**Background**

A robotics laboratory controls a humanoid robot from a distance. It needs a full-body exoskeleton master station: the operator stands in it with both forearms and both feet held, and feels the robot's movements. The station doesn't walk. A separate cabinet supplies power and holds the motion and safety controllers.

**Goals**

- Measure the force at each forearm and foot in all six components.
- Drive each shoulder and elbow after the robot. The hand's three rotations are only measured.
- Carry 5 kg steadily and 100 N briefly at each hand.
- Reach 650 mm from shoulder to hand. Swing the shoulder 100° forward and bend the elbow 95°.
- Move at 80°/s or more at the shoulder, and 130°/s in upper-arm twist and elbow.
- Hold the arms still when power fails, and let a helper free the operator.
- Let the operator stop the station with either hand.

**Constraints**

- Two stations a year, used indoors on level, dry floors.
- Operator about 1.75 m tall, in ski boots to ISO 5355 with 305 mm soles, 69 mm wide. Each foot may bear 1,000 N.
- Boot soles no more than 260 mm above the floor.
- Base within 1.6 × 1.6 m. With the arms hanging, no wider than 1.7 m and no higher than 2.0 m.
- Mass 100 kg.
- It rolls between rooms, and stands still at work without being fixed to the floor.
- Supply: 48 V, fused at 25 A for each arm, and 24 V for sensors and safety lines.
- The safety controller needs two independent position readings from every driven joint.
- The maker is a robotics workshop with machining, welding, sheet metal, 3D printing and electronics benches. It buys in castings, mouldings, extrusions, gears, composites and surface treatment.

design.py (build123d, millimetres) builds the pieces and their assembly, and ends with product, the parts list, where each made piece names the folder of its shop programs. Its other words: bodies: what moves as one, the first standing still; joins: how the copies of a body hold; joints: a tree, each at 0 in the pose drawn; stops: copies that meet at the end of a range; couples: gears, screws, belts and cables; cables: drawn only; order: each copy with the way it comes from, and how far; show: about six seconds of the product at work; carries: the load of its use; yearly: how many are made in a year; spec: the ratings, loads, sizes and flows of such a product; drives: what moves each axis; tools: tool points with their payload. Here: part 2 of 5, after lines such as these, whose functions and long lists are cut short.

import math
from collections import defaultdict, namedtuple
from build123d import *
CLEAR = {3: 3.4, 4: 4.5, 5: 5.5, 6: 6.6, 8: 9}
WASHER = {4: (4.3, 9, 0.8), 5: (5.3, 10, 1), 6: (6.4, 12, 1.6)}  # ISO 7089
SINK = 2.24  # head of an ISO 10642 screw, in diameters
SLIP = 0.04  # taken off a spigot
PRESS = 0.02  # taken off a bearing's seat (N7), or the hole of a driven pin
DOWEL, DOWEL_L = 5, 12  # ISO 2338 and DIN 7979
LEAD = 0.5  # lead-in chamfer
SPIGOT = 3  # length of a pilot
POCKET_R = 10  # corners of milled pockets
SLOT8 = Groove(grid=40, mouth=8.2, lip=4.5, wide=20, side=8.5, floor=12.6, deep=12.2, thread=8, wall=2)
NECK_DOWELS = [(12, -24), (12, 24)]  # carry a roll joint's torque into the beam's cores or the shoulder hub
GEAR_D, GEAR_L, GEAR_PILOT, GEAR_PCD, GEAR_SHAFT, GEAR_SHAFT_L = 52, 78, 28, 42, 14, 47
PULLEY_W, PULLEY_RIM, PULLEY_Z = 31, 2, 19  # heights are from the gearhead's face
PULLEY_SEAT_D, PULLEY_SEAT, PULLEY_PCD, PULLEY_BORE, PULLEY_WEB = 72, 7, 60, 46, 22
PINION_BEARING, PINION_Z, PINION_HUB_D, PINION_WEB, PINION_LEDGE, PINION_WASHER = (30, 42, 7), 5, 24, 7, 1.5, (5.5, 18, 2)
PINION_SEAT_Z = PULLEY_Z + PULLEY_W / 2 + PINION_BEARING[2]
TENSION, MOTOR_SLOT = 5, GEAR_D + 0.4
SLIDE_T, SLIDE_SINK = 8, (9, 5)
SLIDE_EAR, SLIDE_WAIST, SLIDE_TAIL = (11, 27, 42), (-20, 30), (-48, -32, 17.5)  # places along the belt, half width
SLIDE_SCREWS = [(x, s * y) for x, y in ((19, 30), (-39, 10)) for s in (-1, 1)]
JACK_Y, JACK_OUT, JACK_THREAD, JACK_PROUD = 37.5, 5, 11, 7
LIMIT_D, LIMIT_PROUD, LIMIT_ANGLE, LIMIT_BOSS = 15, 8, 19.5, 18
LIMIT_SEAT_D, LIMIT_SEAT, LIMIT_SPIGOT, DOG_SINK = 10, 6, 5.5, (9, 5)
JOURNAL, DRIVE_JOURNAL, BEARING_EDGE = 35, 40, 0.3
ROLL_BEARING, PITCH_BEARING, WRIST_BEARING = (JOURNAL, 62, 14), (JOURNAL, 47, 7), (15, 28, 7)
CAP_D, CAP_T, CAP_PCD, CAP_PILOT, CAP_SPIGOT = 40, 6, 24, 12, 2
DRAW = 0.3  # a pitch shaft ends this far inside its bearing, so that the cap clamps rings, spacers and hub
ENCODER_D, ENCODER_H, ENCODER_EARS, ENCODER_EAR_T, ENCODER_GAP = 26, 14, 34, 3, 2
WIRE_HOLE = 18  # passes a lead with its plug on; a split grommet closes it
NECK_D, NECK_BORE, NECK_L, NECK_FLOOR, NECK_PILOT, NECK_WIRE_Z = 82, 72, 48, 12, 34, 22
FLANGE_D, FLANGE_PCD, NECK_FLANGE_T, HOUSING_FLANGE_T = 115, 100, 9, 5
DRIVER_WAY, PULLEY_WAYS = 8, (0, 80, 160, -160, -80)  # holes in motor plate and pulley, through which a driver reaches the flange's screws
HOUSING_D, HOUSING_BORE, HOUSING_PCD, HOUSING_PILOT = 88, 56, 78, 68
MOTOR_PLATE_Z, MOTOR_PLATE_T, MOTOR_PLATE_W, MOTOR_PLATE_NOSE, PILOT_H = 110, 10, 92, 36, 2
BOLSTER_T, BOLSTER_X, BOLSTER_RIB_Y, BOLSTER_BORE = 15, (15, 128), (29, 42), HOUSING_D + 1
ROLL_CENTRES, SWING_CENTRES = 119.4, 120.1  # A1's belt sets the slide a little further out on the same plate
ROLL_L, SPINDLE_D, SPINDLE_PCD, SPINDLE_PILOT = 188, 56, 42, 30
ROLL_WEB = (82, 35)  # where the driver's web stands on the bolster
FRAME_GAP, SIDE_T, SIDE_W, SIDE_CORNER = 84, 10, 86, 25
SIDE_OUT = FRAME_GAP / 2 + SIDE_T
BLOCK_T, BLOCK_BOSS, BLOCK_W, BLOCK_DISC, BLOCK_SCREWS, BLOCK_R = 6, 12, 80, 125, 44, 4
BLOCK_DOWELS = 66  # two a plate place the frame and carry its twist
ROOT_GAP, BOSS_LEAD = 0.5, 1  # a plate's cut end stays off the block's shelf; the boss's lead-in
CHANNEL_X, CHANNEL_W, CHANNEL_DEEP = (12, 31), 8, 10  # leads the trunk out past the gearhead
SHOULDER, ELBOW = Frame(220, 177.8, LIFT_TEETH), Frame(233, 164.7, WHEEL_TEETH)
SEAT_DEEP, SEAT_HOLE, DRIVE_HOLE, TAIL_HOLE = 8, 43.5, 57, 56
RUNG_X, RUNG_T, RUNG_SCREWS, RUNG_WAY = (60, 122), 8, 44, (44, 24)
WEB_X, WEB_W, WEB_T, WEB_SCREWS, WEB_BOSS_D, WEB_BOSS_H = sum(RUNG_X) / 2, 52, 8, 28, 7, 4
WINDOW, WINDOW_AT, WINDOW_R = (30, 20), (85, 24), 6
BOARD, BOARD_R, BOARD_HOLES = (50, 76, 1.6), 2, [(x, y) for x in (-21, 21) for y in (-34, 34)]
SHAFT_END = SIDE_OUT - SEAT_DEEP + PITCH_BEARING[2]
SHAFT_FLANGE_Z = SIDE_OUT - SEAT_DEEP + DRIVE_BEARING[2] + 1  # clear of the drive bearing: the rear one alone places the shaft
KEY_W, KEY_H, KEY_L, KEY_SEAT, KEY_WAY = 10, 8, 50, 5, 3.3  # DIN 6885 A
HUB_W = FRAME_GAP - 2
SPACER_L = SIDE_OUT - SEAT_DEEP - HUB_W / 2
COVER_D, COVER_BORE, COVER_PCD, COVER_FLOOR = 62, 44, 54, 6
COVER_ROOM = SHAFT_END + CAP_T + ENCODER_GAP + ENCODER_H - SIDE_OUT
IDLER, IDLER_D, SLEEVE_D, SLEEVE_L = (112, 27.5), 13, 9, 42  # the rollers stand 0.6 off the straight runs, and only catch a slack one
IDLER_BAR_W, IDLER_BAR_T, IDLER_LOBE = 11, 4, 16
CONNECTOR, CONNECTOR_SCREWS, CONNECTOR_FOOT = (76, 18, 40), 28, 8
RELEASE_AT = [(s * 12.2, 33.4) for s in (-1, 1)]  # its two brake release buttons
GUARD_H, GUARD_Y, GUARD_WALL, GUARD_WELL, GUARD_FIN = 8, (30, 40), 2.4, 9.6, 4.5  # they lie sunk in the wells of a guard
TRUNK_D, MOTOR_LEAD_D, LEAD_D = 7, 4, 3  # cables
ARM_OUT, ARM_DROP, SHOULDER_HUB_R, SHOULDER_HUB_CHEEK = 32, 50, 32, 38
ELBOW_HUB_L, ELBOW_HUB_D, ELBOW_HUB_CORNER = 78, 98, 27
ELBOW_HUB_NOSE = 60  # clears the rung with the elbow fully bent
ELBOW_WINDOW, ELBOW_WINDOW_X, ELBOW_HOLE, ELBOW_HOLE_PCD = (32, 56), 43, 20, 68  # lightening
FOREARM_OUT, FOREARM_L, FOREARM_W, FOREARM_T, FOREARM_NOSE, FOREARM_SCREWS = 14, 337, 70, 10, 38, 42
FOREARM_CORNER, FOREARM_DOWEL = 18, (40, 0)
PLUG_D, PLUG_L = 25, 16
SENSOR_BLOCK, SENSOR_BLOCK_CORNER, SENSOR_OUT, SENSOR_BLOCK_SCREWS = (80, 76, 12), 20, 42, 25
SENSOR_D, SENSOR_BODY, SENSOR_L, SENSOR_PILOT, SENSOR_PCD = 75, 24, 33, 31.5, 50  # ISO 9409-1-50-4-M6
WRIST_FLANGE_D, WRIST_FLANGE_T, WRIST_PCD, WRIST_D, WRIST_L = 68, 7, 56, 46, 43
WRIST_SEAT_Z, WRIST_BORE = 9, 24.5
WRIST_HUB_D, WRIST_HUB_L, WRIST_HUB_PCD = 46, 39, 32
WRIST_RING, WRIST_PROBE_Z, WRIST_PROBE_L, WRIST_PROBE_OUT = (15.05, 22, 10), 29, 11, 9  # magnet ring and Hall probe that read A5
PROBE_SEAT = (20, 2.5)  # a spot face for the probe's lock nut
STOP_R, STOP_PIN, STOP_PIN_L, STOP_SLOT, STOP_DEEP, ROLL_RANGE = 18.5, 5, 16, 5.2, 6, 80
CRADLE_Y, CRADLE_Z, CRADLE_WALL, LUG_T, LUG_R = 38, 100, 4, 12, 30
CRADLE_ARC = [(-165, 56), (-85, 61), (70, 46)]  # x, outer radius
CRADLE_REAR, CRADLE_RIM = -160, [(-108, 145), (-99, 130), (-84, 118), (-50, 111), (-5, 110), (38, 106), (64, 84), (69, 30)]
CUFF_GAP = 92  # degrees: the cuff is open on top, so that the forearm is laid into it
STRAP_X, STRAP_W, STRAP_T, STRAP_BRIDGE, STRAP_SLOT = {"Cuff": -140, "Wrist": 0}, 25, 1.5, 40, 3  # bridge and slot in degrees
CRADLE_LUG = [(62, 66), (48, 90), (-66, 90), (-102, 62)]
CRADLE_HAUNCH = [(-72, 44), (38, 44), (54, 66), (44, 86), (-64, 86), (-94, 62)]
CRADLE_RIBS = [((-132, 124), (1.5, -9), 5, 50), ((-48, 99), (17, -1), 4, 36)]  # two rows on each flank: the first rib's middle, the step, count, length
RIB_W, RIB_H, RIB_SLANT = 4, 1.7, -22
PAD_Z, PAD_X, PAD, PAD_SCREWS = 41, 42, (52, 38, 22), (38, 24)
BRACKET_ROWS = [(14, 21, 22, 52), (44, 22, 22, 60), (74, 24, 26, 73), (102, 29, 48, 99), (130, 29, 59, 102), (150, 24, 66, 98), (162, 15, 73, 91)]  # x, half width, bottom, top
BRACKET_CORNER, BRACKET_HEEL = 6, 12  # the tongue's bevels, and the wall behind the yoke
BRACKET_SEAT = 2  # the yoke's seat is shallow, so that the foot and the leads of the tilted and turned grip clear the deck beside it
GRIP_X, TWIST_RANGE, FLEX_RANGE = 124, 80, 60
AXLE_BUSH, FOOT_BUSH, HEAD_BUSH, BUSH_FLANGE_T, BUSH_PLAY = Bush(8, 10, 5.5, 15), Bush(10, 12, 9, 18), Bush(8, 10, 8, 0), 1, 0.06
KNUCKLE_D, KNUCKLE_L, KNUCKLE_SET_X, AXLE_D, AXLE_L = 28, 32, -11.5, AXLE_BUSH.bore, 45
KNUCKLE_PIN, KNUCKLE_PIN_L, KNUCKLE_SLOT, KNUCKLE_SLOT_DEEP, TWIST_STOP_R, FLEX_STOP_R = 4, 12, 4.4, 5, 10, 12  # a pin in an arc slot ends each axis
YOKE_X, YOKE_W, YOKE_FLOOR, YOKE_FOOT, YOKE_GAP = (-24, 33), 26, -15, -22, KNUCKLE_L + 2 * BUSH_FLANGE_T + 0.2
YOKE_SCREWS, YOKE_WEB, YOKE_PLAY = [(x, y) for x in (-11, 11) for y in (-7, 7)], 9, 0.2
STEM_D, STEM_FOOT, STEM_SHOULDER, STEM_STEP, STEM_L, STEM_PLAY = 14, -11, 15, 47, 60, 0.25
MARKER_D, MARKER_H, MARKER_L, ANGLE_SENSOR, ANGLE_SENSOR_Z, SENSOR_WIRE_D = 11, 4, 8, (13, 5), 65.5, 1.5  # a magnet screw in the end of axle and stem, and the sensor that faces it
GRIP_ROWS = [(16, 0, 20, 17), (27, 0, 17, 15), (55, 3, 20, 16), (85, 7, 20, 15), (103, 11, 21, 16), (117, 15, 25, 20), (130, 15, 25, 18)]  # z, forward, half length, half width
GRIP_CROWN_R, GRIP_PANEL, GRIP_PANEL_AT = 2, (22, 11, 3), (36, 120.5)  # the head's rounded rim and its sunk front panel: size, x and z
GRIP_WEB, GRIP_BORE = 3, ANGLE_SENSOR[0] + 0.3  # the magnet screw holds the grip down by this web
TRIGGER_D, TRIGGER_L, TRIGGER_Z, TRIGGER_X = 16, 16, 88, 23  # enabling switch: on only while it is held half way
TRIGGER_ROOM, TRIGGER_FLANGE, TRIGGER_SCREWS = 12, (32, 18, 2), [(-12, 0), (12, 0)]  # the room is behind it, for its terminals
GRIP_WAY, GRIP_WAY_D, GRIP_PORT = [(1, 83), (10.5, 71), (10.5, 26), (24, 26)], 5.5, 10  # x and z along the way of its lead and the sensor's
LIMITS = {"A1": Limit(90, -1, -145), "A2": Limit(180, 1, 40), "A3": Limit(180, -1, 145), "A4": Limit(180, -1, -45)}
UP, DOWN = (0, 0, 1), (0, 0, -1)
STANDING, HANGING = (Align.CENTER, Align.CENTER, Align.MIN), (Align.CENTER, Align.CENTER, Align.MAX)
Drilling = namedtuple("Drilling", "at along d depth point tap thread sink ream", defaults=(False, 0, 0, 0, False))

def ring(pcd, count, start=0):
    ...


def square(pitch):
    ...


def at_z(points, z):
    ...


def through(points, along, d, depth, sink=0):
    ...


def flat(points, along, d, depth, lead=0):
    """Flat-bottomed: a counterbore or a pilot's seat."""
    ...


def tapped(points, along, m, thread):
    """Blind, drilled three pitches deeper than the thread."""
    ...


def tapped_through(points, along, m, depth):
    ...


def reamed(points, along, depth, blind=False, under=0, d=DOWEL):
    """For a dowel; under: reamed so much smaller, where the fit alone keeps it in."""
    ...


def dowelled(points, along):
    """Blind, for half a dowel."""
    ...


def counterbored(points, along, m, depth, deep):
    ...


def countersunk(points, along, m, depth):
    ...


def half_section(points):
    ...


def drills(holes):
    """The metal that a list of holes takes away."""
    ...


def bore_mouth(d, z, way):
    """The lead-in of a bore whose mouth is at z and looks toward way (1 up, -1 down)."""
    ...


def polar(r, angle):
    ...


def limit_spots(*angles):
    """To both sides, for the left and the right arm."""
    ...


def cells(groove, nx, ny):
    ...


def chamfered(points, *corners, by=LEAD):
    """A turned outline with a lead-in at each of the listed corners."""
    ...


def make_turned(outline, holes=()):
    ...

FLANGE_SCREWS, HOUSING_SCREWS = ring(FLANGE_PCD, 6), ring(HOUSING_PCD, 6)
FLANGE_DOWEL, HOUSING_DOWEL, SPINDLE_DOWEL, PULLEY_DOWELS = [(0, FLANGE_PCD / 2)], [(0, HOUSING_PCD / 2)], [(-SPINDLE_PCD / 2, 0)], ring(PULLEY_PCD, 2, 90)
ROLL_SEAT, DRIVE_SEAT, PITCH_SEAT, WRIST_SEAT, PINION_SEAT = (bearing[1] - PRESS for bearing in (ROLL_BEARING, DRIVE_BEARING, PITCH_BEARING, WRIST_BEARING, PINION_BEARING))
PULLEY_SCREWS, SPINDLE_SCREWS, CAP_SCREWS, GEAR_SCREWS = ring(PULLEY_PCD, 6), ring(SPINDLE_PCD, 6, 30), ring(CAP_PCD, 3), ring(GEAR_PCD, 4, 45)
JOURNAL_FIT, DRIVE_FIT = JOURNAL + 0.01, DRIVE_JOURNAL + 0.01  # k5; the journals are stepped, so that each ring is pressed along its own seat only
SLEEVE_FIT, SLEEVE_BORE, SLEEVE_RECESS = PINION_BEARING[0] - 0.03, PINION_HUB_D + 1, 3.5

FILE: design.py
PINION_SLEEVE_OUTLINE = chamfered([((GEAR_PILOT + SLIP) / 2, 0), (GEAR_D / 2, 0), (GEAR_D / 2, SIDE_T), (SLEEVE_FIT / 2, SIDE_T), (SLEEVE_FIT / 2, PINION_SEAT_Z + LEAD), (SLEEVE_BORE / 2, PINION_SEAT_Z + LEAD),
                                   (SLEEVE_BORE / 2, SLEEVE_RECESS), ((GEAR_PILOT + SLIP) / 2, SLEEVE_RECESS)], 0, 1, 2, 4)
PINION_SLEEVE_HOLES = through(at_z(GEAR_SCREWS, 0), UP, CLEAR[5], SIDE_T)


def make_pinion_sleeve():
    return make_turned(PINION_SLEEVE_OUTLINE, PINION_SLEEVE_HOLES)


SLIDE_BORE = PINION_BEARING[0] + 0.1
JACK_PINS = [(SLIDE_EAR[0] - JACK_OUT - STOP_PIN / 2, s * JACK_Y) for s in (-1, 1)]
SLIDE_HOLES = through(at_z(GEAR_SCREWS, SLIDE_T), DOWN, CLEAR[5], SLIDE_T) + flat(at_z(GEAR_SCREWS, SLIDE_T), DOWN, *SLIDE_SINK)
JACK_HOLES = ([Drilling((SLIDE_EAR[1], y, SLIDE_T / 2), (-1, 0, 0), CLEAR[4], SLIDE_EAR[1] - SLIDE_EAR[0] - JACK_THREAD, "cone") for _, y in JACK_PINS]
              + tapped_through([(SLIDE_EAR[0], y, SLIDE_T / 2) for _, y in JACK_PINS], (1, 0, 0), 4, JACK_THREAD))


def slide_outline():
    (heel, nose, ear), (hip, waist), (end, root, tail) = SLIDE_EAR, SLIDE_WAIST, SLIDE_TAIL
    upper = [(nose, ear), (heel, ear), (heel, waist), (hip, waist), (root, tail), (end, tail)]
    with BuildSketch() as outline:
        Polygon(*upper, *[(x, -y) for x, y in upper[::-1]], align=None)
        fillet(outline.vertices(), 2)
    return outline.sketch


def slide_slots():
    with BuildSketch() as slots:
        with Locations(*SLIDE_SCREWS):
            SlotCenterToCenter(TENSION, CLEAR[5])
    return slots.sketch


def make_motor_slide():
    with BuildPart() as slide:
        extrude(slide_outline(), amount=SLIDE_T, dir=UP)
        extrude(slide_slots(), amount=SLIDE_T, mode=Mode.SUBTRACT)
        Cylinder(SLIDE_BORE / 2, SLIDE_T, align=STANDING, mode=Mode.SUBTRACT)
        add(drills(SLIDE_HOLES + JACK_HOLES), mode=Mode.SUBTRACT)
    return slide.part


def motor_slot(centres):
    """The gear motor passes through it, and the sleeve's flange slides in it."""
    with BuildSketch() as slot:
        with Locations((centres, 0)):
            SlotCenterToCenter(TENSION, MOTOR_SLOT)
    return slot.sketch


def drive_holes(centres, *axes, bolster=0):
    """In a plate that carries a gear motor: the slide's screws, its jack pins and the fixed pin of the hard stops."""
    pins = limit_spots(*[LIMITS[axis].pin for axis in axes])
    return (tapped_through([(centres + x, y, SIDE_T) for x, y in SLIDE_SCREWS], DOWN, 5, SIDE_T) + reamed([(centres + x, y, SIDE_T) for x, y in JACK_PINS], DOWN, SIDE_T + bolster, under=PRESS)
            + flat(at_z(pins, SIDE_T), DOWN, LIMIT_SEAT_D, LIMIT_SEAT) + countersunk(at_z(pins, 0), UP, 5, SIDE_T - LIMIT_SEAT))


LIMIT_OUTLINE = chamfered([(0, -LIMIT_SPIGOT), ((LIMIT_SEAT_D - SLIP) / 2, -LIMIT_SPIGOT), ((LIMIT_SEAT_D - SLIP) / 2, 0), (LIMIT_D / 2, 0), (LIMIT_D / 2, LIMIT_PROUD), (0, LIMIT_PROUD)], 1, 4)
LIMIT_PIN_HOLES = tapped_through([(0, 0, -LIMIT_SPIGOT)], UP, 5, LIMIT_SPIGOT + LIMIT_PROUD)
LIMIT_DOG_HOLES = through([(0, 0, LIMIT_PROUD)], DOWN, CLEAR[5], LIMIT_SPIGOT + LIMIT_PROUD) + flat([(0, 0, LIMIT_PROUD)], DOWN, *DOG_SINK)


def make_limit_pin():
    return make_turned(LIMIT_OUTLINE, LIMIT_PIN_HOLES)


def make_limit_dog():
    return make_turned(LIMIT_OUTLINE, LIMIT_DOG_HOLES)


def motor_plate_outline():
    end, half = ROLL_CENTRES + MOTOR_PLATE_NOSE, MOTOR_PLATE_W / 2
    with BuildSketch() as outline:
        with BuildLine():
            ThreePointArc((0, FLANGE_D / 2), (-FLANGE_D / 2, 0), (0, -FLANGE_D / 2))
            Polyline((0, -FLANGE_D / 2), (end - 15, -half), (end, 15 - half), (end, half - 15), (end - 15, half), (0, FLANGE_D / 2))
        make_face()
    return outline.sketch


def bolster_outline():
    (start, end), (_, half) = BOLSTER_X, BOLSTER_RIB_Y
    with BuildSketch() as outline:
        Circle(FLANGE_D / 2)
        Rectangle(end, 2 * half, align=(Align.MIN, Align.CENTER))
        fillet(outline.vertices().filter_by_position(Axis.X, start, FLANGE_D / 2), POCKET_R)
        split(bisect_by=Plane.YZ.offset(start))
    return outline.sketch


def bolster_channel():
    """Between the ribs, open toward the nose."""
    with BuildSketch() as channel:
        with Locations((FLANGE_D / 2, 0)):
            RectangleRounded(BOLSTER_X[1] + POCKET_R - FLANGE_D / 2, 2 * BOLSTER_RIB_Y[0], POCKET_R, align=(Align.MIN, Align.CENTER))
    return channel.sketch


def through_motor_plate(points, d):
    return [Drilling((x, y, MOTOR_PLATE_T), DOWN, d, MOTOR_PLATE_T + (BOLSTER_T if x > BOLSTER_X[0] else 0)) for x, y in points]


ROLL_WEB_SCREWS = [(ROLL_WEB[0] + u * WEB_SCREWS / 2, v * ROLL_WEB[1]) for v in (-1, 1) for u in (-1, 1)]
MOTOR_PLATE_SINK = 5
MOTOR_PLATE_HOLES = (counterbored(at_z(HOUSING_SCREWS, MOTOR_PLATE_T), DOWN, 5, MOTOR_PLATE_T, MOTOR_PLATE_SINK) + drive_holes(ROLL_CENTRES, "A1", "A3", bolster=BOLSTER_T)
                     + through_motor_plate(ROLL_WEB_SCREWS, CLEAR[4]) + through_motor_plate(FLANGE_SCREWS, DRIVER_WAY) + reamed(at_z(HOUSING_DOWEL, 0), UP, MOTOR_PLATE_T))


def make_motor_plate():
    with BuildPart() as piece:
        extrude(motor_plate_outline(), amount=MOTOR_PLATE_T, dir=UP)
        extrude(bolster_outline(), amount=BOLSTER_T, dir=DOWN)
        extrude(bolster_channel(), amount=BOLSTER_T, dir=DOWN, mode=Mode.SUBTRACT)
        Cylinder(BOLSTER_BORE / 2, BOLSTER_T, align=HANGING, mode=Mode.SUBTRACT)
        extrude(motor_slot(ROLL_CENTRES), amount=MOTOR_PLATE_T, mode=Mode.SUBTRACT)
        Cylinder(HOUSING_BORE / 2, MOTOR_PLATE_T, align=STANDING, mode=Mode.SUBTRACT)
        Cylinder(HOUSING_PILOT / 2, PILOT_H, align=STANDING, mode=Mode.SUBTRACT)
        revolve(bore_mouth(HOUSING_PILOT, 0, -1), axis=Axis.Z, mode=Mode.SUBTRACT)
        add(drills(MOTOR_PLATE_HOLES), mode=Mode.SUBTRACT)
    return piece.part


# ================================================================ pitch joint
BLOCK_H, BLOCK_SCREW_Z, BLOCK_SINK = BLOCK_T + BLOCK_BOSS, BLOCK_T + BLOCK_BOSS / 2, 6.5
BLOCK_HOLES = counterbored(at_z(SPINDLE_SCREWS, BLOCK_H), DOWN, 6, BLOCK_H, BLOCK_SINK) + reamed(at_z(SPINDLE_DOWEL, BLOCK_H), DOWN, BLOCK_H)
BLOCK_EDGE_HOLES = ([h for s in (-1, 1) for h in tapped([(u * BLOCK_SCREWS / 2, s * FRAME_GAP / 2, BLOCK_SCREW_Z) for u in (-1, 1)], (0, -s, 0), 6, 12)]
                    + [h for s in (-1, 1) for h in dowelled([(u * BLOCK_DOWELS / 2, s * FRAME_GAP / 2, BLOCK_SCREW_Z) for u in (-1, 1)], (0, -s, 0))]
                    + tapped([(BLOCK_W / 2, v * CONNECTOR_SCREWS / 2, BLOCK_SCREW_Z) for v in (-1, 1)], (-1, 0, 0), 4, 9))


def end_block_outline(disc):
    with BuildSketch() as outline:
        Circle(BLOCK_DISC / 2) if disc else RectangleRounded(SIDE_W, 2 * SIDE_OUT, BLOCK_R)
    return outline.sketch


def end_block_boss():
    with BuildSketch() as boss:
        RectangleRounded(BLOCK_W, FRAME_GAP - SLIP, BLOCK_R)
    return boss.sketch


def cable_channel():
    with BuildSketch() as channel:
        with Locations((sum(CHANNEL_X) / 2, 0)):
            SlotCenterToCenter(CHANNEL_X[1] - CHANNEL_X[0], CHANNEL_W)
    return channel.sketch


def make_end_block(disc):
    """Joins a roll spindle to a pitch frame: x is the frame's open side, y its joint's axis."""
    with BuildPart() as block:
        extrude(end_block_outline(disc), amount=BLOCK_T)
        extrude(end_block_boss(), amount=BLOCK_H)
        chamfer(block.edges().group_by(Axis.Z)[-1], BOSS_LEAD)
        Cylinder(SPINDLE_PILOT / 2, BLOCK_H, align=STANDING, mode=Mode.SUBTRACT)
        revolve(bore_mouth(SPINDLE_PILOT, 0, -1), axis=Axis.Z, mode=Mode.SUBTRACT)
        extrude(Plane.XY.offset(BLOCK_H) * cable_channel(), amount=CHANNEL_DEEP, dir=DOWN, mode=Mode.SUBTRACT)
        add(drills(BLOCK_HOLES + BLOCK_EDGE_HOLES), mode=Mode.SUBTRACT)
    return block.part


def make_shoulder_end_block():
    return make_end_block(disc=False)


def make_elbow_end_block():
    return make_end_block(disc=True)


RUNG_BOLTS = [(x, s * RUNG_SCREWS / 2) for x in RUNG_X for s in (-1, 1)]
RUNG_DOWELS = [(x, 0) for x in RUNG_X]  # line up the two plates' bearing seats
WEB_BOLTS = [(WEB_X + s * WEB_SCREWS / 2, 0) for s in (-1, 1)]
COVER_SCREWS = ring(COVER_PCD, 3, 60)
IDLERS = [(IDLER[0], s * IDLER[1]) for s in (-1, 1)]


def root_bolts(frame, pitch=BLOCK_SCREWS):
    return [(frame.length - BLOCK_BOSS / 2, s * pitch / 2) for s in (-1, 1)]


def side_outline(frame):
    half = SIDE_W / 2
    upper = [(frame.length - ROOT_GAP, half), (SIDE_CORNER - half, half), (-half, half - SIDE_CORNER)]
    with BuildSketch() as outline:
        Polygon(*upper, *[(x, -y) for x, y in upper[::-1]], align=None)
    return outline.sketch


def side_windows():
    with BuildSketch() as windows:
        with Locations(*[(WINDOW_AT[0], s * WINDOW_AT[1]) for s in (-1, 1)]):
            RectangleRounded(*WINDOW, WINDOW_R)
    return windows.sketch


def side_holes(frame, drive):
    holes = through(at_z(RUNG_BOLTS + WEB_BOLTS, SIDE_T), DOWN, CLEAR[4], SIDE_T) + through(at_z(root_bolts(frame), SIDE_T), DOWN, CLEAR[6], SIDE_T)
    holes += reamed(at_z(root_bolts(frame, BLOCK_DOWELS) + RUNG_DOWELS, SIDE_T), DOWN, SIDE_T, under=PRESS)
    if not drive:
        return holes + tapped_through(at_z(COVER_SCREWS, SIDE_T), DOWN, 3, SIDE_T)
    if frame is SHOULDER:
        return holes + drive_holes(frame.centres, "A2") + tapped_through(at_z(IDLERS, SIDE_T), DOWN, 5, SIDE_T)
    return holes + drive_holes(frame.centres, "A4")


def side_seat(drive):
    """The bearing's seat, and the hole under its shoulder."""
    return (DRIVE_SEAT, DRIVE_HOLE) if drive else (PITCH_SEAT, SEAT_HOLE)


def make_side_plate(frame, drive):
    """z = 0 is the inner face. The drive plate carries the gearhead; the motor's tail passes through the rear plate."""
    seat_d, hole = side_seat(drive)
    with BuildPart() as side:
        extrude(side_outline(frame), amount=SIDE_T, dir=UP)
        extrude(side_windows(), amount=SIDE_T, mode=Mode.SUBTRACT)
        if drive:
            extrude(motor_slot(frame.centres), amount=SIDE_T, mode=Mode.SUBTRACT)
        else:
            with Locations((frame.centres, 0)):
                Cylinder(TAIL_HOLE / 2, SIDE_T, align=STANDING, mode=Mode.SUBTRACT)
        Cylinder(hole / 2, SIDE_T, align=STANDING, mode=Mode.SUBTRACT)
        with Locations((0, 0, SIDE_T)):
            Cylinder(seat_d / 2, SEAT_DEEP, align=HANGING, mode=Mode.SUBTRACT)
        revolve(bore_mouth(seat_d, SIDE_T, 1), axis=Axis.Z, mode=Mode.SUBTRACT)
        add(drills(side_holes(frame, drive)), mode=Mode.SUBTRACT)
    return side.part


def make_shoulder_drive_plate():
    return make_side_plate(SHOULDER, drive=True)


def make_shoulder_rear_plate():
    return make_side_plate(SHOULDER, drive=False)


def make_elbow_drive_plate():
    return make_side_plate(ELBOW, drive=True)


def make_elbow_rear_plate():
    return make_side_plate(ELBOW, drive=False)


def edge_threads(pitch, z):
    return [h for s in (-1, 1) for h in tapped([(u * pitch / 2, s * FRAME_GAP / 2, z) for u in (-1, 1)], (0, -s, 0), 4, 11)]


RUNG_EDGE_HOLES = edge_threads(RUNG_SCREWS, RUNG_T / 2) + [h for s in (-1, 1) for h in dowelled([(0, s * FRAME_GAP / 2, RUNG_T / 2)], (0, -s, 0))]
WEB_EDGE_HOLES = edge_threads(WEB_SCREWS, WEB_T / 2)
WEB_HOLES = tapped_through(at_z(BOARD_HOLES, WEB_T + WEB_BOSS_H), DOWN, 3, WEB_T + WEB_BOSS_H)


def rung_ways():
    """Oval openings for the motor's leads."""
    with BuildSketch() as ways:
        with GridLocations(RUNG_SCREWS, 0, 2, 1):
            SlotOverall(*RUNG_WAY, rotation=90)
    return ways.sketch


def make_rung():
    with BuildPart() as rung:
        Box(BLOCK_W, FRAME_GAP, RUNG_T, align=STANDING)
        extrude(rung_ways(), amount=RUNG_T, mode=Mode.SUBTRACT)
        add(drills(RUNG_EDGE_HOLES), mode=Mode.SUBTRACT)
    return rung.part


def make_driver_web():
    with BuildPart() as web:
        Box(WEB_W, FRAME_GAP, WEB_T, align=STANDING)
        with Locations(*at_z(BOARD_HOLES, WEB_T)):
            Cylinder(WEB_BOSS_D / 2, WEB_BOSS_H, align=STANDING)
        add(drills(WEB_HOLES + WEB_EDGE_HOLES), mode=Mode.SUBTRACT)
    return web.part


def make_driver_board():
    with BuildPart() as board:
        with BuildSketch():
            RectangleRounded(BOARD[0], BOARD[1], BOARD_R)
            with Locations(*BOARD_HOLES):
                Circle(1.6, mode=Mode.SUBTRACT)
        extrude(amount=BOARD[2])
    return board.part


GUARD_SCREWS = [(x, y) for x, y in BOARD_HOLES if y > 0]


def make_button_guard():
    (front, back), pitch = GUARD_Y, math.dist(*RELEASE_AT)
    wall, down = back - GUARD_WALL, (Align.CENTER, Align.MAX)
    with BuildPart() as guard:
        with BuildSketch():
            with Locations((0, back)):
                RectangleRounded(WEB_W, back - front, BOARD_R, align=down)
            with Locations(*[(x, wall) for x, _ in RELEASE_AT], (0, wall)):  # the lamp lies between the buttons
                Rectangle(GUARD_WELL, back - front, align=down, mode=Mode.SUBTRACT)
            with Locations((0, wall - GUARD_FIN)):  # room for the motor's plug
                Rectangle(pitch, back - front, align=down, mode=Mode.SUBTRACT)
            with Locations(*GUARD_SCREWS):
                Circle(CLEAR[3] / 2, mode=Mode.SUBTRACT)
        extrude(amount=GUARD_H)
    return guard.part


SHAFT_TOP, SHAFT_TAIL = FRAME_GAP / 2 + PULLEY_Z + PULLEY_SEAT, DRAW - SHAFT_END
SHAFT_OUTLINE = chamfered([(0, SHAFT_TAIL + SPIGOT), (CAP_PILOT / 2, SHAFT_TAIL + SPIGOT), (CAP_PILOT / 2, SHAFT_TAIL), (JOURNAL_FIT / 2, SHAFT_TAIL), (JOURNAL_FIT / 2, HUB_W / 2),
                           (DRIVE_FIT / 2, HUB_W / 2), (DRIVE_FIT / 2, SHAFT_FLANGE_Z), ((PULLEY_SEAT_D - SLIP) / 2, SHAFT_FLANGE_Z), ((PULLEY_SEAT_D - SLIP) / 2, SHAFT_TOP), (0, SHAFT_TOP)], 2, 3, 5, 7, 8)
SHAFT_HOLES = (tapped(at_z(CAP_SCREWS, SHAFT_TAIL), UP, 4, 12) + tapped_through(at_z(PULLEY_SCREWS, SHAFT_TOP), DOWN, 6, SHAFT_TOP - SHAFT_FLANGE_Z)
               + dowelled(at_z(PULLEY_DOWELS, SHAFT_TOP), DOWN))


def keyseat():
    with BuildSketch(Plane.YZ.offset(JOURNAL / 2 - KEY_SEAT)) as floor:
        SlotOverall(KEY_L + 0.2, KEY_W, rotation=90)
    return floor.sketch


def make_pitch_shaft():
    with BuildPart() as shaft:
        revolve(half_section(SHAFT_OUTLINE), axis=Axis.Z)
        extrude(keyseat(), amount=KEY_H, mode=Mode.SUBTRACT)
        add(drills(SHAFT_HOLES), mode=Mode.SUBTRACT)
    return shaft.part


HUB_BORE = JOURNAL + 0.06
SPACER_OUTLINE = [(JOURNAL / 2 + 0.05, 0), (DRIVE_JOURNAL / 2, 0), (DRIVE_JOURNAL / 2, SPACER_L), (JOURNAL / 2 + 0.05, SPACER_L)]


def make_hub_spacer():
    return make_turned(SPACER_OUTLINE)


COVER_L = COVER_ROOM + COVER_FLOOR
COVER_OUTLINE = chamfered([(0, 0), (COVER_D / 2, 0), (COVER_D / 2, COVER_L), ((PITCH_SEAT - SLIP) / 2, COVER_L), ((PITCH_SEAT - SLIP) / 2, COVER_L + 1),
                           (COVER_BORE / 2, COVER_L + 1), (COVER_BORE / 2, COVER_FLOOR), (0, COVER_FLOOR)], 1, 2)
COVER_WIRE_Z = COVER_FLOOR + WIRE_HOLE / 2 + 0.5
COVER_HOLES = (through(at_z(COVER_SCREWS, 0), UP, CLEAR[3], COVER_L) + tapped_through(at_z(ring(ENCODER_EARS, 2, 90), 0), UP, 3, COVER_FLOOR)
               + through([(COVER_D / 2, 0, COVER_WIRE_Z)], (-1, 0, 0), WIRE_HOLE, 11.5))


def make_encoder_cover():
    return make_turned(COVER_OUTLINE, COVER_HOLES)


SLEEVE_OUTLINE = [(CLEAR[5] / 2, 0), (SLEEVE_D / 2 - SLIP, 0), (SLEEVE_D / 2 - SLIP, SLEEVE_L), (CLEAR[5] / 2, SLEEVE_L)]
ROLLER_L = SLEEVE_L - 0.6
ROLLER_OUTLINE = chamfered([(SLEEVE_D / 2, 0), (IDLER_D / 2, 0), (IDLER_D / 2, ROLLER_L), (SLEEVE_D / 2, ROLLER_L)], 1, 2)


def make_spreader_sleeve():
    return make_turned(SLEEVE_OUTLINE)


def make_spreader_roller():
    return make_turned(ROLLER_OUTLINE)


IDLER_BAR_HOLES = [(-IDLER[1], 0), (IDLER[1], 0)]


def spreader_outline():
    with BuildSketch() as outline:
        Rectangle(2 * IDLER[1], IDLER_BAR_W)
        with Locations(*IDLER_BAR_HOLES):
            RectangleRounded(IDLER_LOBE, IDLER_LOBE, 4, rotation=45)
    return outline.sketch


def make_spreader_bar():
    with BuildPart() as bar:
        extrude(spreader_outline(), amount=IDLER_BAR_T)
        add(drills(through(at_z(IDLER_BAR_HOLES, 0), UP, CLEAR[5], IDLER_BAR_T)), mode=Mode.SUBTRACT)
    return bar.part


def keyed_bore():
    """The hub's bore, with its keyway toward +x."""
    with BuildSketch() as bore:
        Circle(HUB_BORE / 2)
        Rectangle(JOURNAL / 2 + KEY_WAY, KEY_W + SLIP, align=(Align.MIN, Align.CENTER))
    return bore.sketch


def shoulder_hub_outline():
    out = ARM_OUT + NECK_D / 2
    with BuildSketch() as outline:
        with BuildLine():
            crown = CenterArc((0, 0), SHOULDER_HUB_R, 60, 145)
            Polyline(crown @ 1, (ARM_OUT - NECK_D / 2 - 5, -ARM_DROP), (out, -ARM_DROP), (out, SHOULDER_HUB_CHEEK - ARM_DROP), crown @ 0)
        make_face()
    return outline.sketch


HUB_SEAT = SPIGOT + 1
SHOULDER_HUB_HOLES = (tapped([(ARM_OUT + x, y, -ARM_DROP) for x, y in cells(SLOT8, 2, 2)], UP, 8, 16)
                      + dowelled([(ARM_OUT + y, s * x, -ARM_DROP) for x, y in NECK_DOWELS for s in (-1, 1)], UP))  # a pair for the left arm, and one for the right


def make_shoulder_hub():
    """x outward, y along A2, z up."""
    with BuildPart() as hub:
        extrude(Plane.XZ * shoulder_hub_outline(), amount=HUB_W / 2, both=True)
        extrude(Plane.XZ * keyed_bore(), amount=HUB_W / 2, both=True, mode=Mode.SUBTRACT)
        for s in (-1, 1):
            revolve(Plane.XZ * bore_mouth(HUB_BORE, s * HUB_W / 2, s), axis=Axis.Y, mode=Mode.SUBTRACT)
        add(drills(SHOULDER_HUB_HOLES + flat([(ARM_OUT, 0, -ARM_DROP)], UP, NECK_PILOT, HUB_SEAT, LEAD)), mode=Mode.SUBTRACT)
    return hub.part


def elbow_hub_outline():
    half = ELBOW_HUB_D / 2
    upper = [(ELBOW_HUB_L, ELBOW_HUB_NOSE / 2), (half - ELBOW_HUB_CORNER, half), (ELBOW_HUB_CORNER - half, half), (-half, half - ELBOW_HUB_CORNER)]
    with BuildSketch() as outline:
        Polygon(*upper, *[(x, -y) for x, y in upper[::-1]], align=None)
    return outline.sketch


def elbow_window():
    with BuildSketch() as window:
        with Locations((ELBOW_WINDOW_X, 0)):
            RectangleRounded(*ELBOW_WINDOW, POCKET_R)
    return window.sketch


PLUG_SEAT = 9
ELBOW_LIGHTENING = through(at_z(ring(ELBOW_HOLE_PCD, 8)[2:7], HUB_W / 2), DOWN, ELBOW_HOLE, HUB_W)
ELBOW_HUB_HOLES = (tapped([(ELBOW_HUB_L, y, FOREARM_OUT + z) for y, z in square(FOREARM_SCREWS)], (-1, 0, 0), 5, 12)
                   + dowelled([(ELBOW_HUB_L, 0, FOREARM_OUT - FOREARM_DOWEL[0])], (-1, 0, 0)))


def make_elbow_hub():
    """x along the forearm, z outward along A4."""
    with BuildPart() as hub:
        extrude(elbow_hub_outline(), amount=HUB_W / 2, both=True)
        extrude(keyed_bore(), amount=HUB_W / 2, both=True, mode=Mode.SUBTRACT)
        extrude(elbow_window(), amount=HUB_W / 2, both=True, mode=Mode.SUBTRACT)
        for s in (-1, 1):
            revolve(bore_mouth(HUB_BORE, s * HUB_W / 2, s), axis=Axis.Z, mode=Mode.SUBTRACT)
        add(drills(ELBOW_LIGHTENING + ELBOW_HUB_HOLES + flat([(ELBOW_HUB_L, 0, FOREARM_OUT)], (-1, 0, 0), PLUG_D, PLUG_SEAT, LEAD)), mode=Mode.SUBTRACT)
    return hub.part


# ================================================================ forearm, wrist and grip
PLUG_OUTLINE = chamfered([(0, 0), ((PLUG_D - SLIP) / 2, 0), ((PLUG_D - SLIP) / 2, PLUG_L), (0, PLUG_L)], 1, 2)


def make_forearm_pilot():
    return make_turned(PLUG_OUTLINE)


def forearm_outline():
    half = FOREARM_W / 2
    upper = [(FOREARM_L, half), (FOREARM_CORNER - FOREARM_NOSE, half), (-FOREARM_NOSE, half - FOREARM_CORNER)]
    with BuildSketch() as outline:
        Polygon(*upper, *[(x, -y) for x, y in upper[::-1]], align=None)
    return outline.sketch


TIP_SCREWS = [(FOREARM_L - SENSOR_BLOCK[2] / 2, k * SENSOR_BLOCK_SCREWS) for k in (-1, 0, 1)]

TIP_DOWELS = [(FOREARM_L - SENSOR_BLOCK[2] / 2, s * SENSOR_BLOCK_SCREWS / 2) for s in (-1, 1)]
FOREARM_SINK = 5
FOREARM_DOWEL_HOLES = reamed(at_z([FOREARM_DOWEL], 0), UP, DOWEL_L / 2 + 1, blind=True)
FOREARM_HOLES = (counterbored(at_z(square(FOREARM_SCREWS), FOREARM_T), DOWN, 5, FOREARM_T, FOREARM_SINK) + through(at_z(TIP_SCREWS, FOREARM_T), DOWN, CLEAR[5], FOREARM_T)
                 + reamed(at_z(TIP_DOWELS, FOREARM_T), DOWN, FOREARM_T, under=PRESS))


def make_forearm_plate():
    """x inward from the pilot, z forward."""
    with BuildPart() as forearm:
        extrude(forearm_outline(), amount=FOREARM_T, dir=UP)
        Cylinder(PLUG_D / 2, FOREARM_T, align=STANDING, mode=Mode.SUBTRACT)
        for z, way in ((0, -1), (FOREARM_T, 1)):
            revolve(bore_mouth(PLUG_D, z, way), axis=Axis.Z, mode=Mode.SUBTRACT)
        add(drills(FOREARM_HOLES + FOREARM_DOWEL_HOLES), mode=Mode.SUBTRACT)
    return forearm.part


def sensor_block_outline():
    nose, half, c = SENSOR_BLOCK[0] - SENSOR_OUT, SENSOR_BLOCK[1] / 2, SENSOR_BLOCK_CORNER
    upper = [(nose, half - c), (nose - c, half), (-SENSOR_OUT / 2, half), (-SENSOR_OUT, FOREARM_W / 2)]
    with BuildSketch() as outline:
        Polygon(*upper, *[(x, -y) for x, y in upper[::-1]], align=None)
    return outline.sketch


SENSOR_SCREWS, WRIST_SCREWS, LUG_SCREWS = ring(SENSOR_PCD, 4, 45), ring(WRIST_PCD, 4, 45), ring(WRIST_HUB_PCD, 4) + [(0, 0)]
SENSOR_BLOCK_HOLES = counterbored(at_z(SENSOR_SCREWS, 0), UP, 6, SENSOR_BLOCK[2], BLOCK_SINK)
SENSOR_BLOCK_EDGE_HOLES = (tapped([(-SENSOR_OUT, y, SENSOR_BLOCK[2] / 2) for _, y in TIP_SCREWS], (1, 0, 0), 5, 12)
                           + dowelled([(-SENSOR_OUT, y, SENSOR_BLOCK[2] / 2) for _, y in TIP_DOWELS], (1, 0, 0)))


def make_sensor_block():
    """x forward, z inward along A5."""
    with BuildPart() as block:
        extrude(sensor_block_outline(), amount=SENSOR_BLOCK[2], dir=UP)
        Cylinder(SENSOR_PILOT / 2, SENSOR_BLOCK[2], align=STANDING, mode=Mode.SUBTRACT)
        revolve(bore_mouth(SENSOR_PILOT, SENSOR_BLOCK[2], 1), axis=Axis.Z, mode=Mode.SUBTRACT)
        add(drills(SENSOR_BLOCK_HOLES + SENSOR_BLOCK_EDGE_HOLES), mode=Mode.SUBTRACT)
    return block.part


WRIST_OUTLINE = chamfered([(WRIST_SEAT / 2, -SPIGOT), ((SENSOR_PILOT - SLIP) / 2, -SPIGOT), ((SENSOR_PILOT - SLIP) / 2, 0), (WRIST_FLANGE_D / 2, 0), (WRIST_FLANGE_D / 2, WRIST_FLANGE_T),
                           (WRIST_D / 2, WRIST_FLANGE_T), (WRIST_D / 2, WRIST_L), (WRIST_SEAT / 2, WRIST_L), (WRIST_SEAT / 2, WRIST_L - WRIST_BEARING[2]),
                           (WRIST_BORE / 2, WRIST_L - WRIST_BEARING[2]), (WRIST_BORE / 2, WRIST_SEAT_Z + WRIST_BEARING[2]), (WRIST_SEAT / 2, WRIST_SEAT_Z + WRIST_BEARING[2])], 0, 1, 3, 4, 6, 7)
WRIST_HOLES = through(at_z(WRIST_SCREWS, 0), UP, CLEAR[5], WRIST_FLANGE_T)
WRIST_PROBE_SEAT = flat([(-WRIST_D / 2, 0, WRIST_PROBE_Z)], (1, 0, 0), *PROBE_SEAT)
WRIST_PROBE_HOLE = tapped_through([(PROBE_SEAT[1] - WRIST_D / 2, 0, WRIST_PROBE_Z)], (1, 0, 0), 8, (WRIST_D - WRIST_BORE) / 2 + 1 - PROBE_SEAT[1])


def arc_slot(radius, middle, swing, wide):
    with BuildSketch() as slot:
        SlotArc(CenterArc((0, 0), radius, middle - swing, 2 * swing, mode=Mode.PRIVATE), wide)
    return slot.sketch


def stop_slot():
    return arc_slot(STOP_R, 0, ROLL_RANGE, STOP_SLOT)


def make_wrist_housing():
    with BuildPart() as housing:
        revolve(half_section(WRIST_OUTLINE), axis=Axis.Z)
        extrude(Plane.XY.offset(WRIST_L) * stop_slot(), amount=STOP_DEEP, dir=DOWN, mode=Mode.SUBTRACT)
        add(drills(WRIST_HOLES + WRIST_PROBE_SEAT + WRIST_PROBE_HOLE), mode=Mode.SUBTRACT)
    return housing.part


WRIST_END = WRIST_L + WRIST_HUB_L
WRIST_HUB_OUTLINE = chamfered([(0, WRIST_SEAT_Z), (WRIST_BEARING[0] / 2 + 0.003, WRIST_SEAT_Z), (WRIST_BEARING[0] / 2 + 0.003, WRIST_L), (9.25, WRIST_L), (9.25, WRIST_L + 1),
                               (WRIST_HUB_D / 2, WRIST_L + 1), (WRIST_HUB_D / 2, WRIST_END), (0, WRIST_END)], 1, 5, 6)
WRIST_HUB_HOLES = (tapped(at_z(LUG_SCREWS, WRIST_END), DOWN, 5, 12) + tapped([(0, 0, WRIST_SEAT_Z)], UP, 6, 12)
                   + [Drilling((STOP_R, 0, WRIST_L + 1), UP, STOP_PIN - PRESS, STOP_PIN_L - 4, "cone", ream=True)])


def make_wrist_hub():
    return make_turned(WRIST_HUB_OUTLINE, WRIST_HUB_HOLES)


PAD_HOLES = [(PAD_X + u * PAD_SCREWS[0] / 2, v * PAD_SCREWS[1] / 2) for u in (-1, 1) for v in (-1, 1)]
LUG_SEAT, BRACKET_T = 2, 14


def cradle_drum(out):
    """The body of revolution that lies out beyond the shell's outside."""
    arc = [(x, CRADLE_Y + r + out) for x, r in CRADLE_ARC]
    with BuildPart() as drum:
        with BuildSketch(Plane.XY.offset(CRADLE_Z)):
            with BuildLine():
                ThreePointArc(*arc)
                Polyline(arc[2], (arc[2][0], CRADLE_Y), (arc[0][0], CRADLE_Y), arc[0])
            make_face()
        revolve(axis=Axis((0, CRADLE_Y, CRADLE_Z), (1, 0, 0)))
    return drum.part


def cradle_floor(x, wide, angle, out):
    """A sector of the drum, under its axis."""
    with BuildPart() as sector:
        with BuildSketch(Plane.YZ.offset(x)):
            with Locations((CRADLE_Y, CRADLE_Z)):
                Polygon((0, 0), *[polar(CRADLE_Z, s * angle / 2 - 90) for s in (-1, 1)], align=None)
        extrude(amount=wide / 2, both=True)
        add(cradle_drum(out), mode=Mode.INTERSECT)
    return sector.part


def strap_way(x):
    with BuildPart() as way:
        add(cradle_floor(x, STRAP_W + 2, STRAP_BRIDGE + 2 * STRAP_SLOT, 2 * CRADLE_WALL))
        add(cradle_floor(x, 2 * STRAP_W, STRAP_BRIDGE, -STRAP_T / 3), mode=Mode.SUBTRACT)
    return way.part


def make_strap(x):
    """About the forearm's middle plane; drawn closed, without its lap"""
    with BuildPart() as strap:
        with Locations((0, -CRADLE_Y, 0)):
            add(cradle_drum(-CRADLE_WALL))
            add(cradle_floor(x, STRAP_W + 2, STRAP_BRIDGE + STRAP_SLOT, 2 * STRAP_T / 3))
            add(cradle_floor(x, 2 * STRAP_W, STRAP_BRIDGE, -STRAP_T / 3), mode=Mode.SUBTRACT)
            add(cradle_drum(-CRADLE_WALL - STRAP_T), mode=Mode.SUBTRACT)
        with Locations((x, 0, CRADLE_Z)):
            Box(STRAP_W, 2 * CRADLE_Z, 2 * CRADLE_Z, mode=Mode.INTERSECT)
    return strap.part


def make_left_cradle():
    with BuildPart() as cradle:
        with BuildSketch(Plane.XZ):  # the ribs on both flanks
            for (x, z), (dx, dz), count, length in CRADLE_RIBS:
                with Locations(*[(x + k * dx, z + k * dz) for k in range(count)]):
                    SlotOverall(length, RIB_W, rotation=RIB_SLANT)
        extrude(amount=3 * CRADLE_Y, both=True)
        add(cradle_drum(RIB_H), mode=Mode.INTERSECT)
        add(cradle_drum(0))
        with BuildSketch(Plane.XZ):  # the rim, seen from the side
            with BuildLine():
                Spline(*CRADLE_RIM[:-1])
                Polyline(*CRADLE_RIM[-2:], (CRADLE_REAR, CRADLE_RIM[-1][1]), (CRADLE_REAR, CRADLE_RIM[0][1]), CRADLE_RIM[0])
            make_face()
        extrude(amount=3 * CRADLE_Y, both=True, mode=Mode.INTERSECT)
        with BuildSketch(Plane.XZ.offset(-LUG_SEAT)):  # the lug
            with BuildLine():
                eye = CenterArc((0, 0), LUG_R, 215, 120)
                Polyline(eye @ 1, *CRADLE_LUG, eye @ 0)
            make_face()
        extrude(amount=LUG_T + LUG_SEAT)
        with BuildSketch(Plane.XZ.offset(-LUG_SEAT)):  # the haunch between lug and shell
            Polygon(*CRADLE_HAUNCH, align=None)
        extrude(amount=-CRADLE_Y / 2 - 12)
        with Locations((PAD_X, CRADLE_Y, PAD_Z)):  # the grip bracket's pad
            Box(*PAD, align=STANDING)
        add(cradle_drum(-CRADLE_WALL), mode=Mode.SUBTRACT)
        with BuildSketch(Plane.YZ):  # the cuff's opening
            with Locations((CRADLE_Y, CRADLE_Z)):
                Polygon((0, 0), *[polar(CRADLE_Z, 90 + s * CUFF_GAP / 2) for s in (-1, 1)], align=None)
        extrude(amount=CRADLE_REAR, mode=Mode.SUBTRACT)
        add([strap_way(x) for x in STRAP_X.values()], mode=Mode.SUBTRACT)
        add(drills(flat([(0, LUG_SEAT, 0)], (0, -1, 0), WRIST_HUB_D + 0.4, LUG_SEAT) + through([(x, -LUG_T, z) for x, z in LUG_SCREWS], (0, 1, 0), CLEAR[5], LUG_T)
                   + flat([(x, CRADLE_Y + y, PAD_Z) for x, y in PAD_HOLES], UP, 5, 8.5)), mode=Mode.SUBTRACT)
    return cradle.part


def make_right_cradle():
    with BuildPart() as cradle:
        add(mirror(make_left_cradle(), about=Plane.XZ, mode=Mode.PRIVATE))
    return cradle.part


YOKE_L, YOKE_SCREW_Z = YOKE_X[1] - YOKE_X[0], YOKE_FOOT - YOKE_WEB


def make_grip_bracket():
    with BuildPart() as bracket:
        for x, half, low, high in BRACKET_ROWS:
            with BuildSketch(Plane.YZ.offset(x)):
                with Locations((0, (low + high) / 2)):
                    RectangleRounded(2 * half, high - low, 0.36 * min(2 * half, high - low))
        loft()
        with Locations((0, 0, PAD_Z)):  # the tongue lies under the cradle's pad
            Box(2 * (CRADLE_ARC[2][0] + 1), 100, 100, align=STANDING, mode=Mode.SUBTRACT)
        with Locations((0, 0, PAD_Z - BRACKET_T)):
            Box(200, 100, 20, align=HANGING, mode=Mode.SUBTRACT)
        tail, half = BRACKET_ROWS[0][:2]
        with BuildSketch():  # the tongue's corners are bevelled
            with Locations((tail - half + BRACKET_CORNER, 0)):
                Polygon((0, 0), (200, -200), (200, 200), align=None)
        extrude(amount=2 * CRADLE_Z, mode=Mode.INTERSECT)
        rear, deck = GRIP_X + YOKE_X[0] - YOKE_PLAY, CRADLE_Z + YOKE_FOOT + BRACKET_SEAT
        with BuildSketch(Plane.XZ):  # room for the grip to swing, which runs out in a slope
            with Locations((rear, deck)):
                Polygon((0, 0), (100, 0), (100, 30), (BRACKET_HEEL - 30, 30), (0, BRACKET_HEEL), align=None)
        extrude(amount=50, both=True, mode=Mode.SUBTRACT)
        with Locations((rear, 0, CRADLE_Z + YOKE_FOOT)):  # the yoke's seat
            Box(YOKE_L + 2 * YOKE_PLAY, YOKE_W + 2 * YOKE_PLAY, 30, align=(Align.MIN, Align.CENTER, Align.MIN), mode=Mode.SUBTRACT)
        heads = [(GRIP_X + x, y, CRADLE_Z + YOKE_SCREW_Z) for x, y in YOKE_SCREWS]
        add(drills(through(at_z(PAD_HOLES, PAD_Z), DOWN, CLEAR[4], BRACKET_T) + through(heads, UP, CLEAR[4], YOKE_WEB) + flat(heads, DOWN, WASHER[4][1] + 1, 30)), mode=Mode.SUBTRACT)
    return bracket.part


YOKE_NOSE = [(YOKE_X[1], 0, 0)]
YOKE_BORES = (reamed(YOKE_NOSE, (-1, 0, 0), YOKE_L, d=AXLE_BUSH.outside) + flat(YOKE_NOSE, (-1, 0, 0), MARKER_D + 0.5, YOKE_X[1] - AXLE_L / 2 + 0.5)
              + flat(YOKE_NOSE, (-1, 0, 0), *ANGLE_SENSOR))
YOKE_PIN_HOLE = reamed([(YOKE_X[0], 0, -TWIST_STOP_R)], (1, 0, 0), -YOKE_X[0] - YOKE_GAP / 2, under=PRESS, d=KNUCKLE_PIN)
YOKE_HOLES = tapped_through(at_z(YOKE_SCREWS, YOKE_FOOT), UP, 4, YOKE_FLOOR - YOKE_FOOT)


def yoke_outline():
    half = YOKE_W / 2
    with BuildSketch(Plane.YZ) as outline:
        with BuildLine():
            ThreePointArc((half, 0), (0, half), (-half, 0))
            Polyline((-half, 0), (-half, YOKE_FOOT), (half, YOKE_FOOT), (half, 0))
        make_face()
    return outline.sketch


def make_gimbal_base():
    """The yoke in which A6 turns."""
    with BuildPart() as yoke:
        extrude(Pos(YOKE_X[0], 0, 0) * yoke_outline(), amount=YOKE_L, dir=(1, 0, 0))
        with Locations((0, 0, YOKE_FLOOR)):
            Box(YOKE_GAP, 2 * YOKE_W, 2 * YOKE_W, align=STANDING, mode=Mode.SUBTRACT)
        add(drills(YOKE_BORES + YOKE_PIN_HOLE + YOKE_HOLES), mode=Mode.SUBTRACT)
    return yoke.part


KNUCKLE_BORE = AXLE_D + 0.03
KNUCKLE_OUTLINE = chamfered([(KNUCKLE_BORE / 2, -KNUCKLE_L / 2), (KNUCKLE_D / 2, -KNUCKLE_L / 2), (KNUCKLE_D / 2, KNUCKLE_L / 2), (KNUCKLE_BORE / 2, KNUCKLE_L / 2)], 1, 2)
KNUCKLE_HOLES = (reamed([(KNUCKLE_D / 2, 0, 0)], (-1, 0, 0), KNUCKLE_D, d=STEM_D) + tapped_through([(KNUCKLE_D / 2, 0, KNUCKLE_SET_X)], (-1, 0, 0), 4, (KNUCKLE_D - AXLE_D) / 2 + 1)
                 + reamed([(KNUCKLE_D / 2, 0, FLEX_STOP_R)], (-1, 0, 0), KNUCKLE_PIN_L / 2, blind=True, under=PRESS, d=KNUCKLE_PIN))


def twist_slot():
    return arc_slot(TWIST_STOP_R, 180, TWIST_RANGE, KNUCKLE_SLOT)


def make_gimbal_ring():
    """The knuckle: z along A6, x along the stem."""
    with BuildPart() as knuckle:
        revolve(half_section(KNUCKLE_OUTLINE), axis=Axis.Z)
        extrude(Plane.XY.offset(-KNUCKLE_L / 2) * twist_slot(), amount=KNUCKLE_SLOT_DEEP, dir=UP, mode=Mode.SUBTRACT)
        add(drills(KNUCKLE_HOLES), mode=Mode.SUBTRACT)
    return knuckle.part


STEM_OUTLINE = chamfered([(0, STEM_FOOT), ((STEM_D - SLIP) / 2, STEM_FOOT), ((STEM_D - SLIP) / 2, STEM_SHOULDER), ((FOOT_BUSH.bore - SLIP) / 2, STEM_SHOULDER), ((FOOT_BUSH.bore - SLIP) / 2, STEM_STEP),
                          ((HEAD_BUSH.bore - SLIP) / 2, STEM_STEP), ((HEAD_BUSH.bore - SLIP) / 2, STEM_L), (0, STEM_L)], 1, 4, 6)
STEM_HOLES = reamed([(STEM_D / 2, 0, 0)], (-1, 0, 0), STEM_D, d=KNUCKLE_BORE) + tapped([(0, 0, STEM_L)], DOWN, 5, MARKER_L + 2)


def make_gimbal_stem():
    """The axle pins it in the knuckle, and the grip turns on it."""
    return make_turned(STEM_OUTLINE, STEM_HOLES)


GRIP_FOOT, GRIP_TOP, GRIP_WEB_Z = GRIP_ROWS[0][0], GRIP_ROWS[-1][0], STEM_L - GRIP_WEB
GRIP_SEATS = (flat([(0, 0, GRIP_FOOT)], UP, FOOT_BUSH.outside, GRIP_WEB_Z - HEAD_BUSH.long - GRIP_FOOT)
              + flat([(0, 0, GRIP_WEB_Z - HEAD_BUSH.long)], UP, HEAD_BUSH.outside, HEAD_BUSH.long, LEAD))
TRIGGER_SEAT = Plane((TRIGGER_X, 0, TRIGGER_Z), x_dir=UP, z_dir=(1, 0, 0))


def make_grip():
    """z up from the gimbal's centre, x forward."""
    with BuildPart() as grip:
        for z, forward, long, wide in GRIP_ROWS:
            with BuildSketch(Plane.XY.offset(z)):
                with Locations((forward, 0)):
                    RectangleRounded(2 * long, 2 * wide, 0.85 * wide)
        loft()
        fillet(grip.faces().sort_by(Axis.Z)[-1].edges(), GRIP_CROWN_R)
        with BuildSketch(Plane.YZ.offset(GRIP_PANEL_AT[0])):
            with Locations((0, GRIP_PANEL_AT[1])):
                RectangleRounded(*GRIP_PANEL)
        extrude(amount=GRIP_PANEL[1], mode=Mode.SUBTRACT)
        extrude(Plane.XY.offset(GRIP_FOOT) * arc_slot(FLEX_STOP_R, 0, FLEX_RANGE, KNUCKLE_SLOT), amount=KNUCKLE_SLOT_DEEP, dir=UP, mode=Mode.SUBTRACT)
        with BuildSketch(TRIGGER_SEAT):
            Rectangle(TRIGGER_FLANGE[0] + 1, 2 * TRIGGER_FLANGE[1])
        extrude(amount=TRIGGER_L, mode=Mode.SUBTRACT)
        _, (x, top), (_, foot), (out, _) = GRIP_WAY
        with Locations((0, 0, top - GRIP_WAY_D / 2)):  # the lead's way: a chamber under the switch, a bore and a port
            Box(x + GRIP_WAY_D / 2 + 0.25, GRIP_WAY_D + 1, TRIGGER_Z - top, align=(Align.MIN, Align.CENTER, Align.MIN), mode=Mode.SUBTRACT)
        add(drills(through([(x, 0, top)], DOWN, GRIP_WAY_D, top - foot) + flat([(out, 0, foot + LEAD_D)], (-1, 0, 0), GRIP_PORT, out - x + GRIP_WAY_D / 2 + 0.25)), mode=Mode.SUBTRACT)
        add(drills(GRIP_SEATS + through([(0, 0, GRIP_WEB_Z)], UP, HEAD_BUSH.bore + 0.6, GRIP_WEB) + flat([(0, 0, STEM_L - STEM_PLAY)], UP, MARKER_D + 0.8, 2 * MARKER_H)
                   + flat([(0, 0, ANGLE_SENSOR_Z)], UP, GRIP_BORE, GRIP_TOP - ANGLE_SENSOR_Z)
                   + flat([(TRIGGER_X, 0, TRIGGER_Z)], (-1, 0, 0), TRIGGER_D + 0.4, TRIGGER_L + TRIGGER_ROOM)
                   + flat([(TRIGGER_X, y, TRIGGER_Z + z) for z, y in TRIGGER_SCREWS], (-1, 0, 0), 2.3, 9)), mode=Mode.SUBTRACT)
    return grip.part


# ================================================================ bought parts
HEADS = {3: (5.5, 2.5), 4: (7, 3), 5: (8.5, 4), 6: (10, 5), 8: (13, 6)}  # head and key of ISO 4762


def make_screw(kind, m, length):
    """kind: ISO4762 cap, ISO7380 button, ISO10642 countersunk, ISO4026 set screw or TAPPING."""
    r, (head, key) = m / 2, HEADS[round(m)]
    tip = [(0, -length), (r - 0.1 * m, -length), (r, 0.1 * m - length)]
    rest = {"ISO4762": [(r, 0), (head / 2, 0), (head / 2, 0.9 * m), (head / 2 - 0.1 * m, m), (0, m)],
            "ISO7380": [(r, 0), (0.875 * m, 0), (0.875 * m, 0.1 * m), (0.7 * m, 0.35 * m), (0.38 * m, 0.55 * m), (0, 0.55 * m)],
            "TAPPING": [(r, 0), (0.95 * m, 0), (0.95 * m, 0.45 * m), (0.6 * m, 0.8 * m), (0, 0.8 * m)],
            "ISO10642": [(r, r - SINK * r), (SINK * r, 0), (0, 0)], "ISO4026": [(r, 0), (0, 0)]}[kind]
    with BuildPart() as screw:
        revolve(half_section(tip + rest), axis=Axis.Z)
        with BuildSketch(Plane.XY.offset(rest[-1][1])):
            RegularPolygon((key if kind == "ISO4762" else 0.5 * m if kind == "ISO4026" else 0.6 * m) / 2, 6, major_radius=False)
        extrude(amount=-0.42 * m, mode=Mode.SUBTRACT)
    return screw.part


def make_ring(bore, outside, height, align=STANDING):
    """A washer, insert or magnet."""
    with BuildPart() as piece:
        Cylinder(outside / 2, height, align=align)
        if bore:
            Cylinder(bore / 2, height, align=align, mode=Mode.SUBTRACT)
    return piece.part
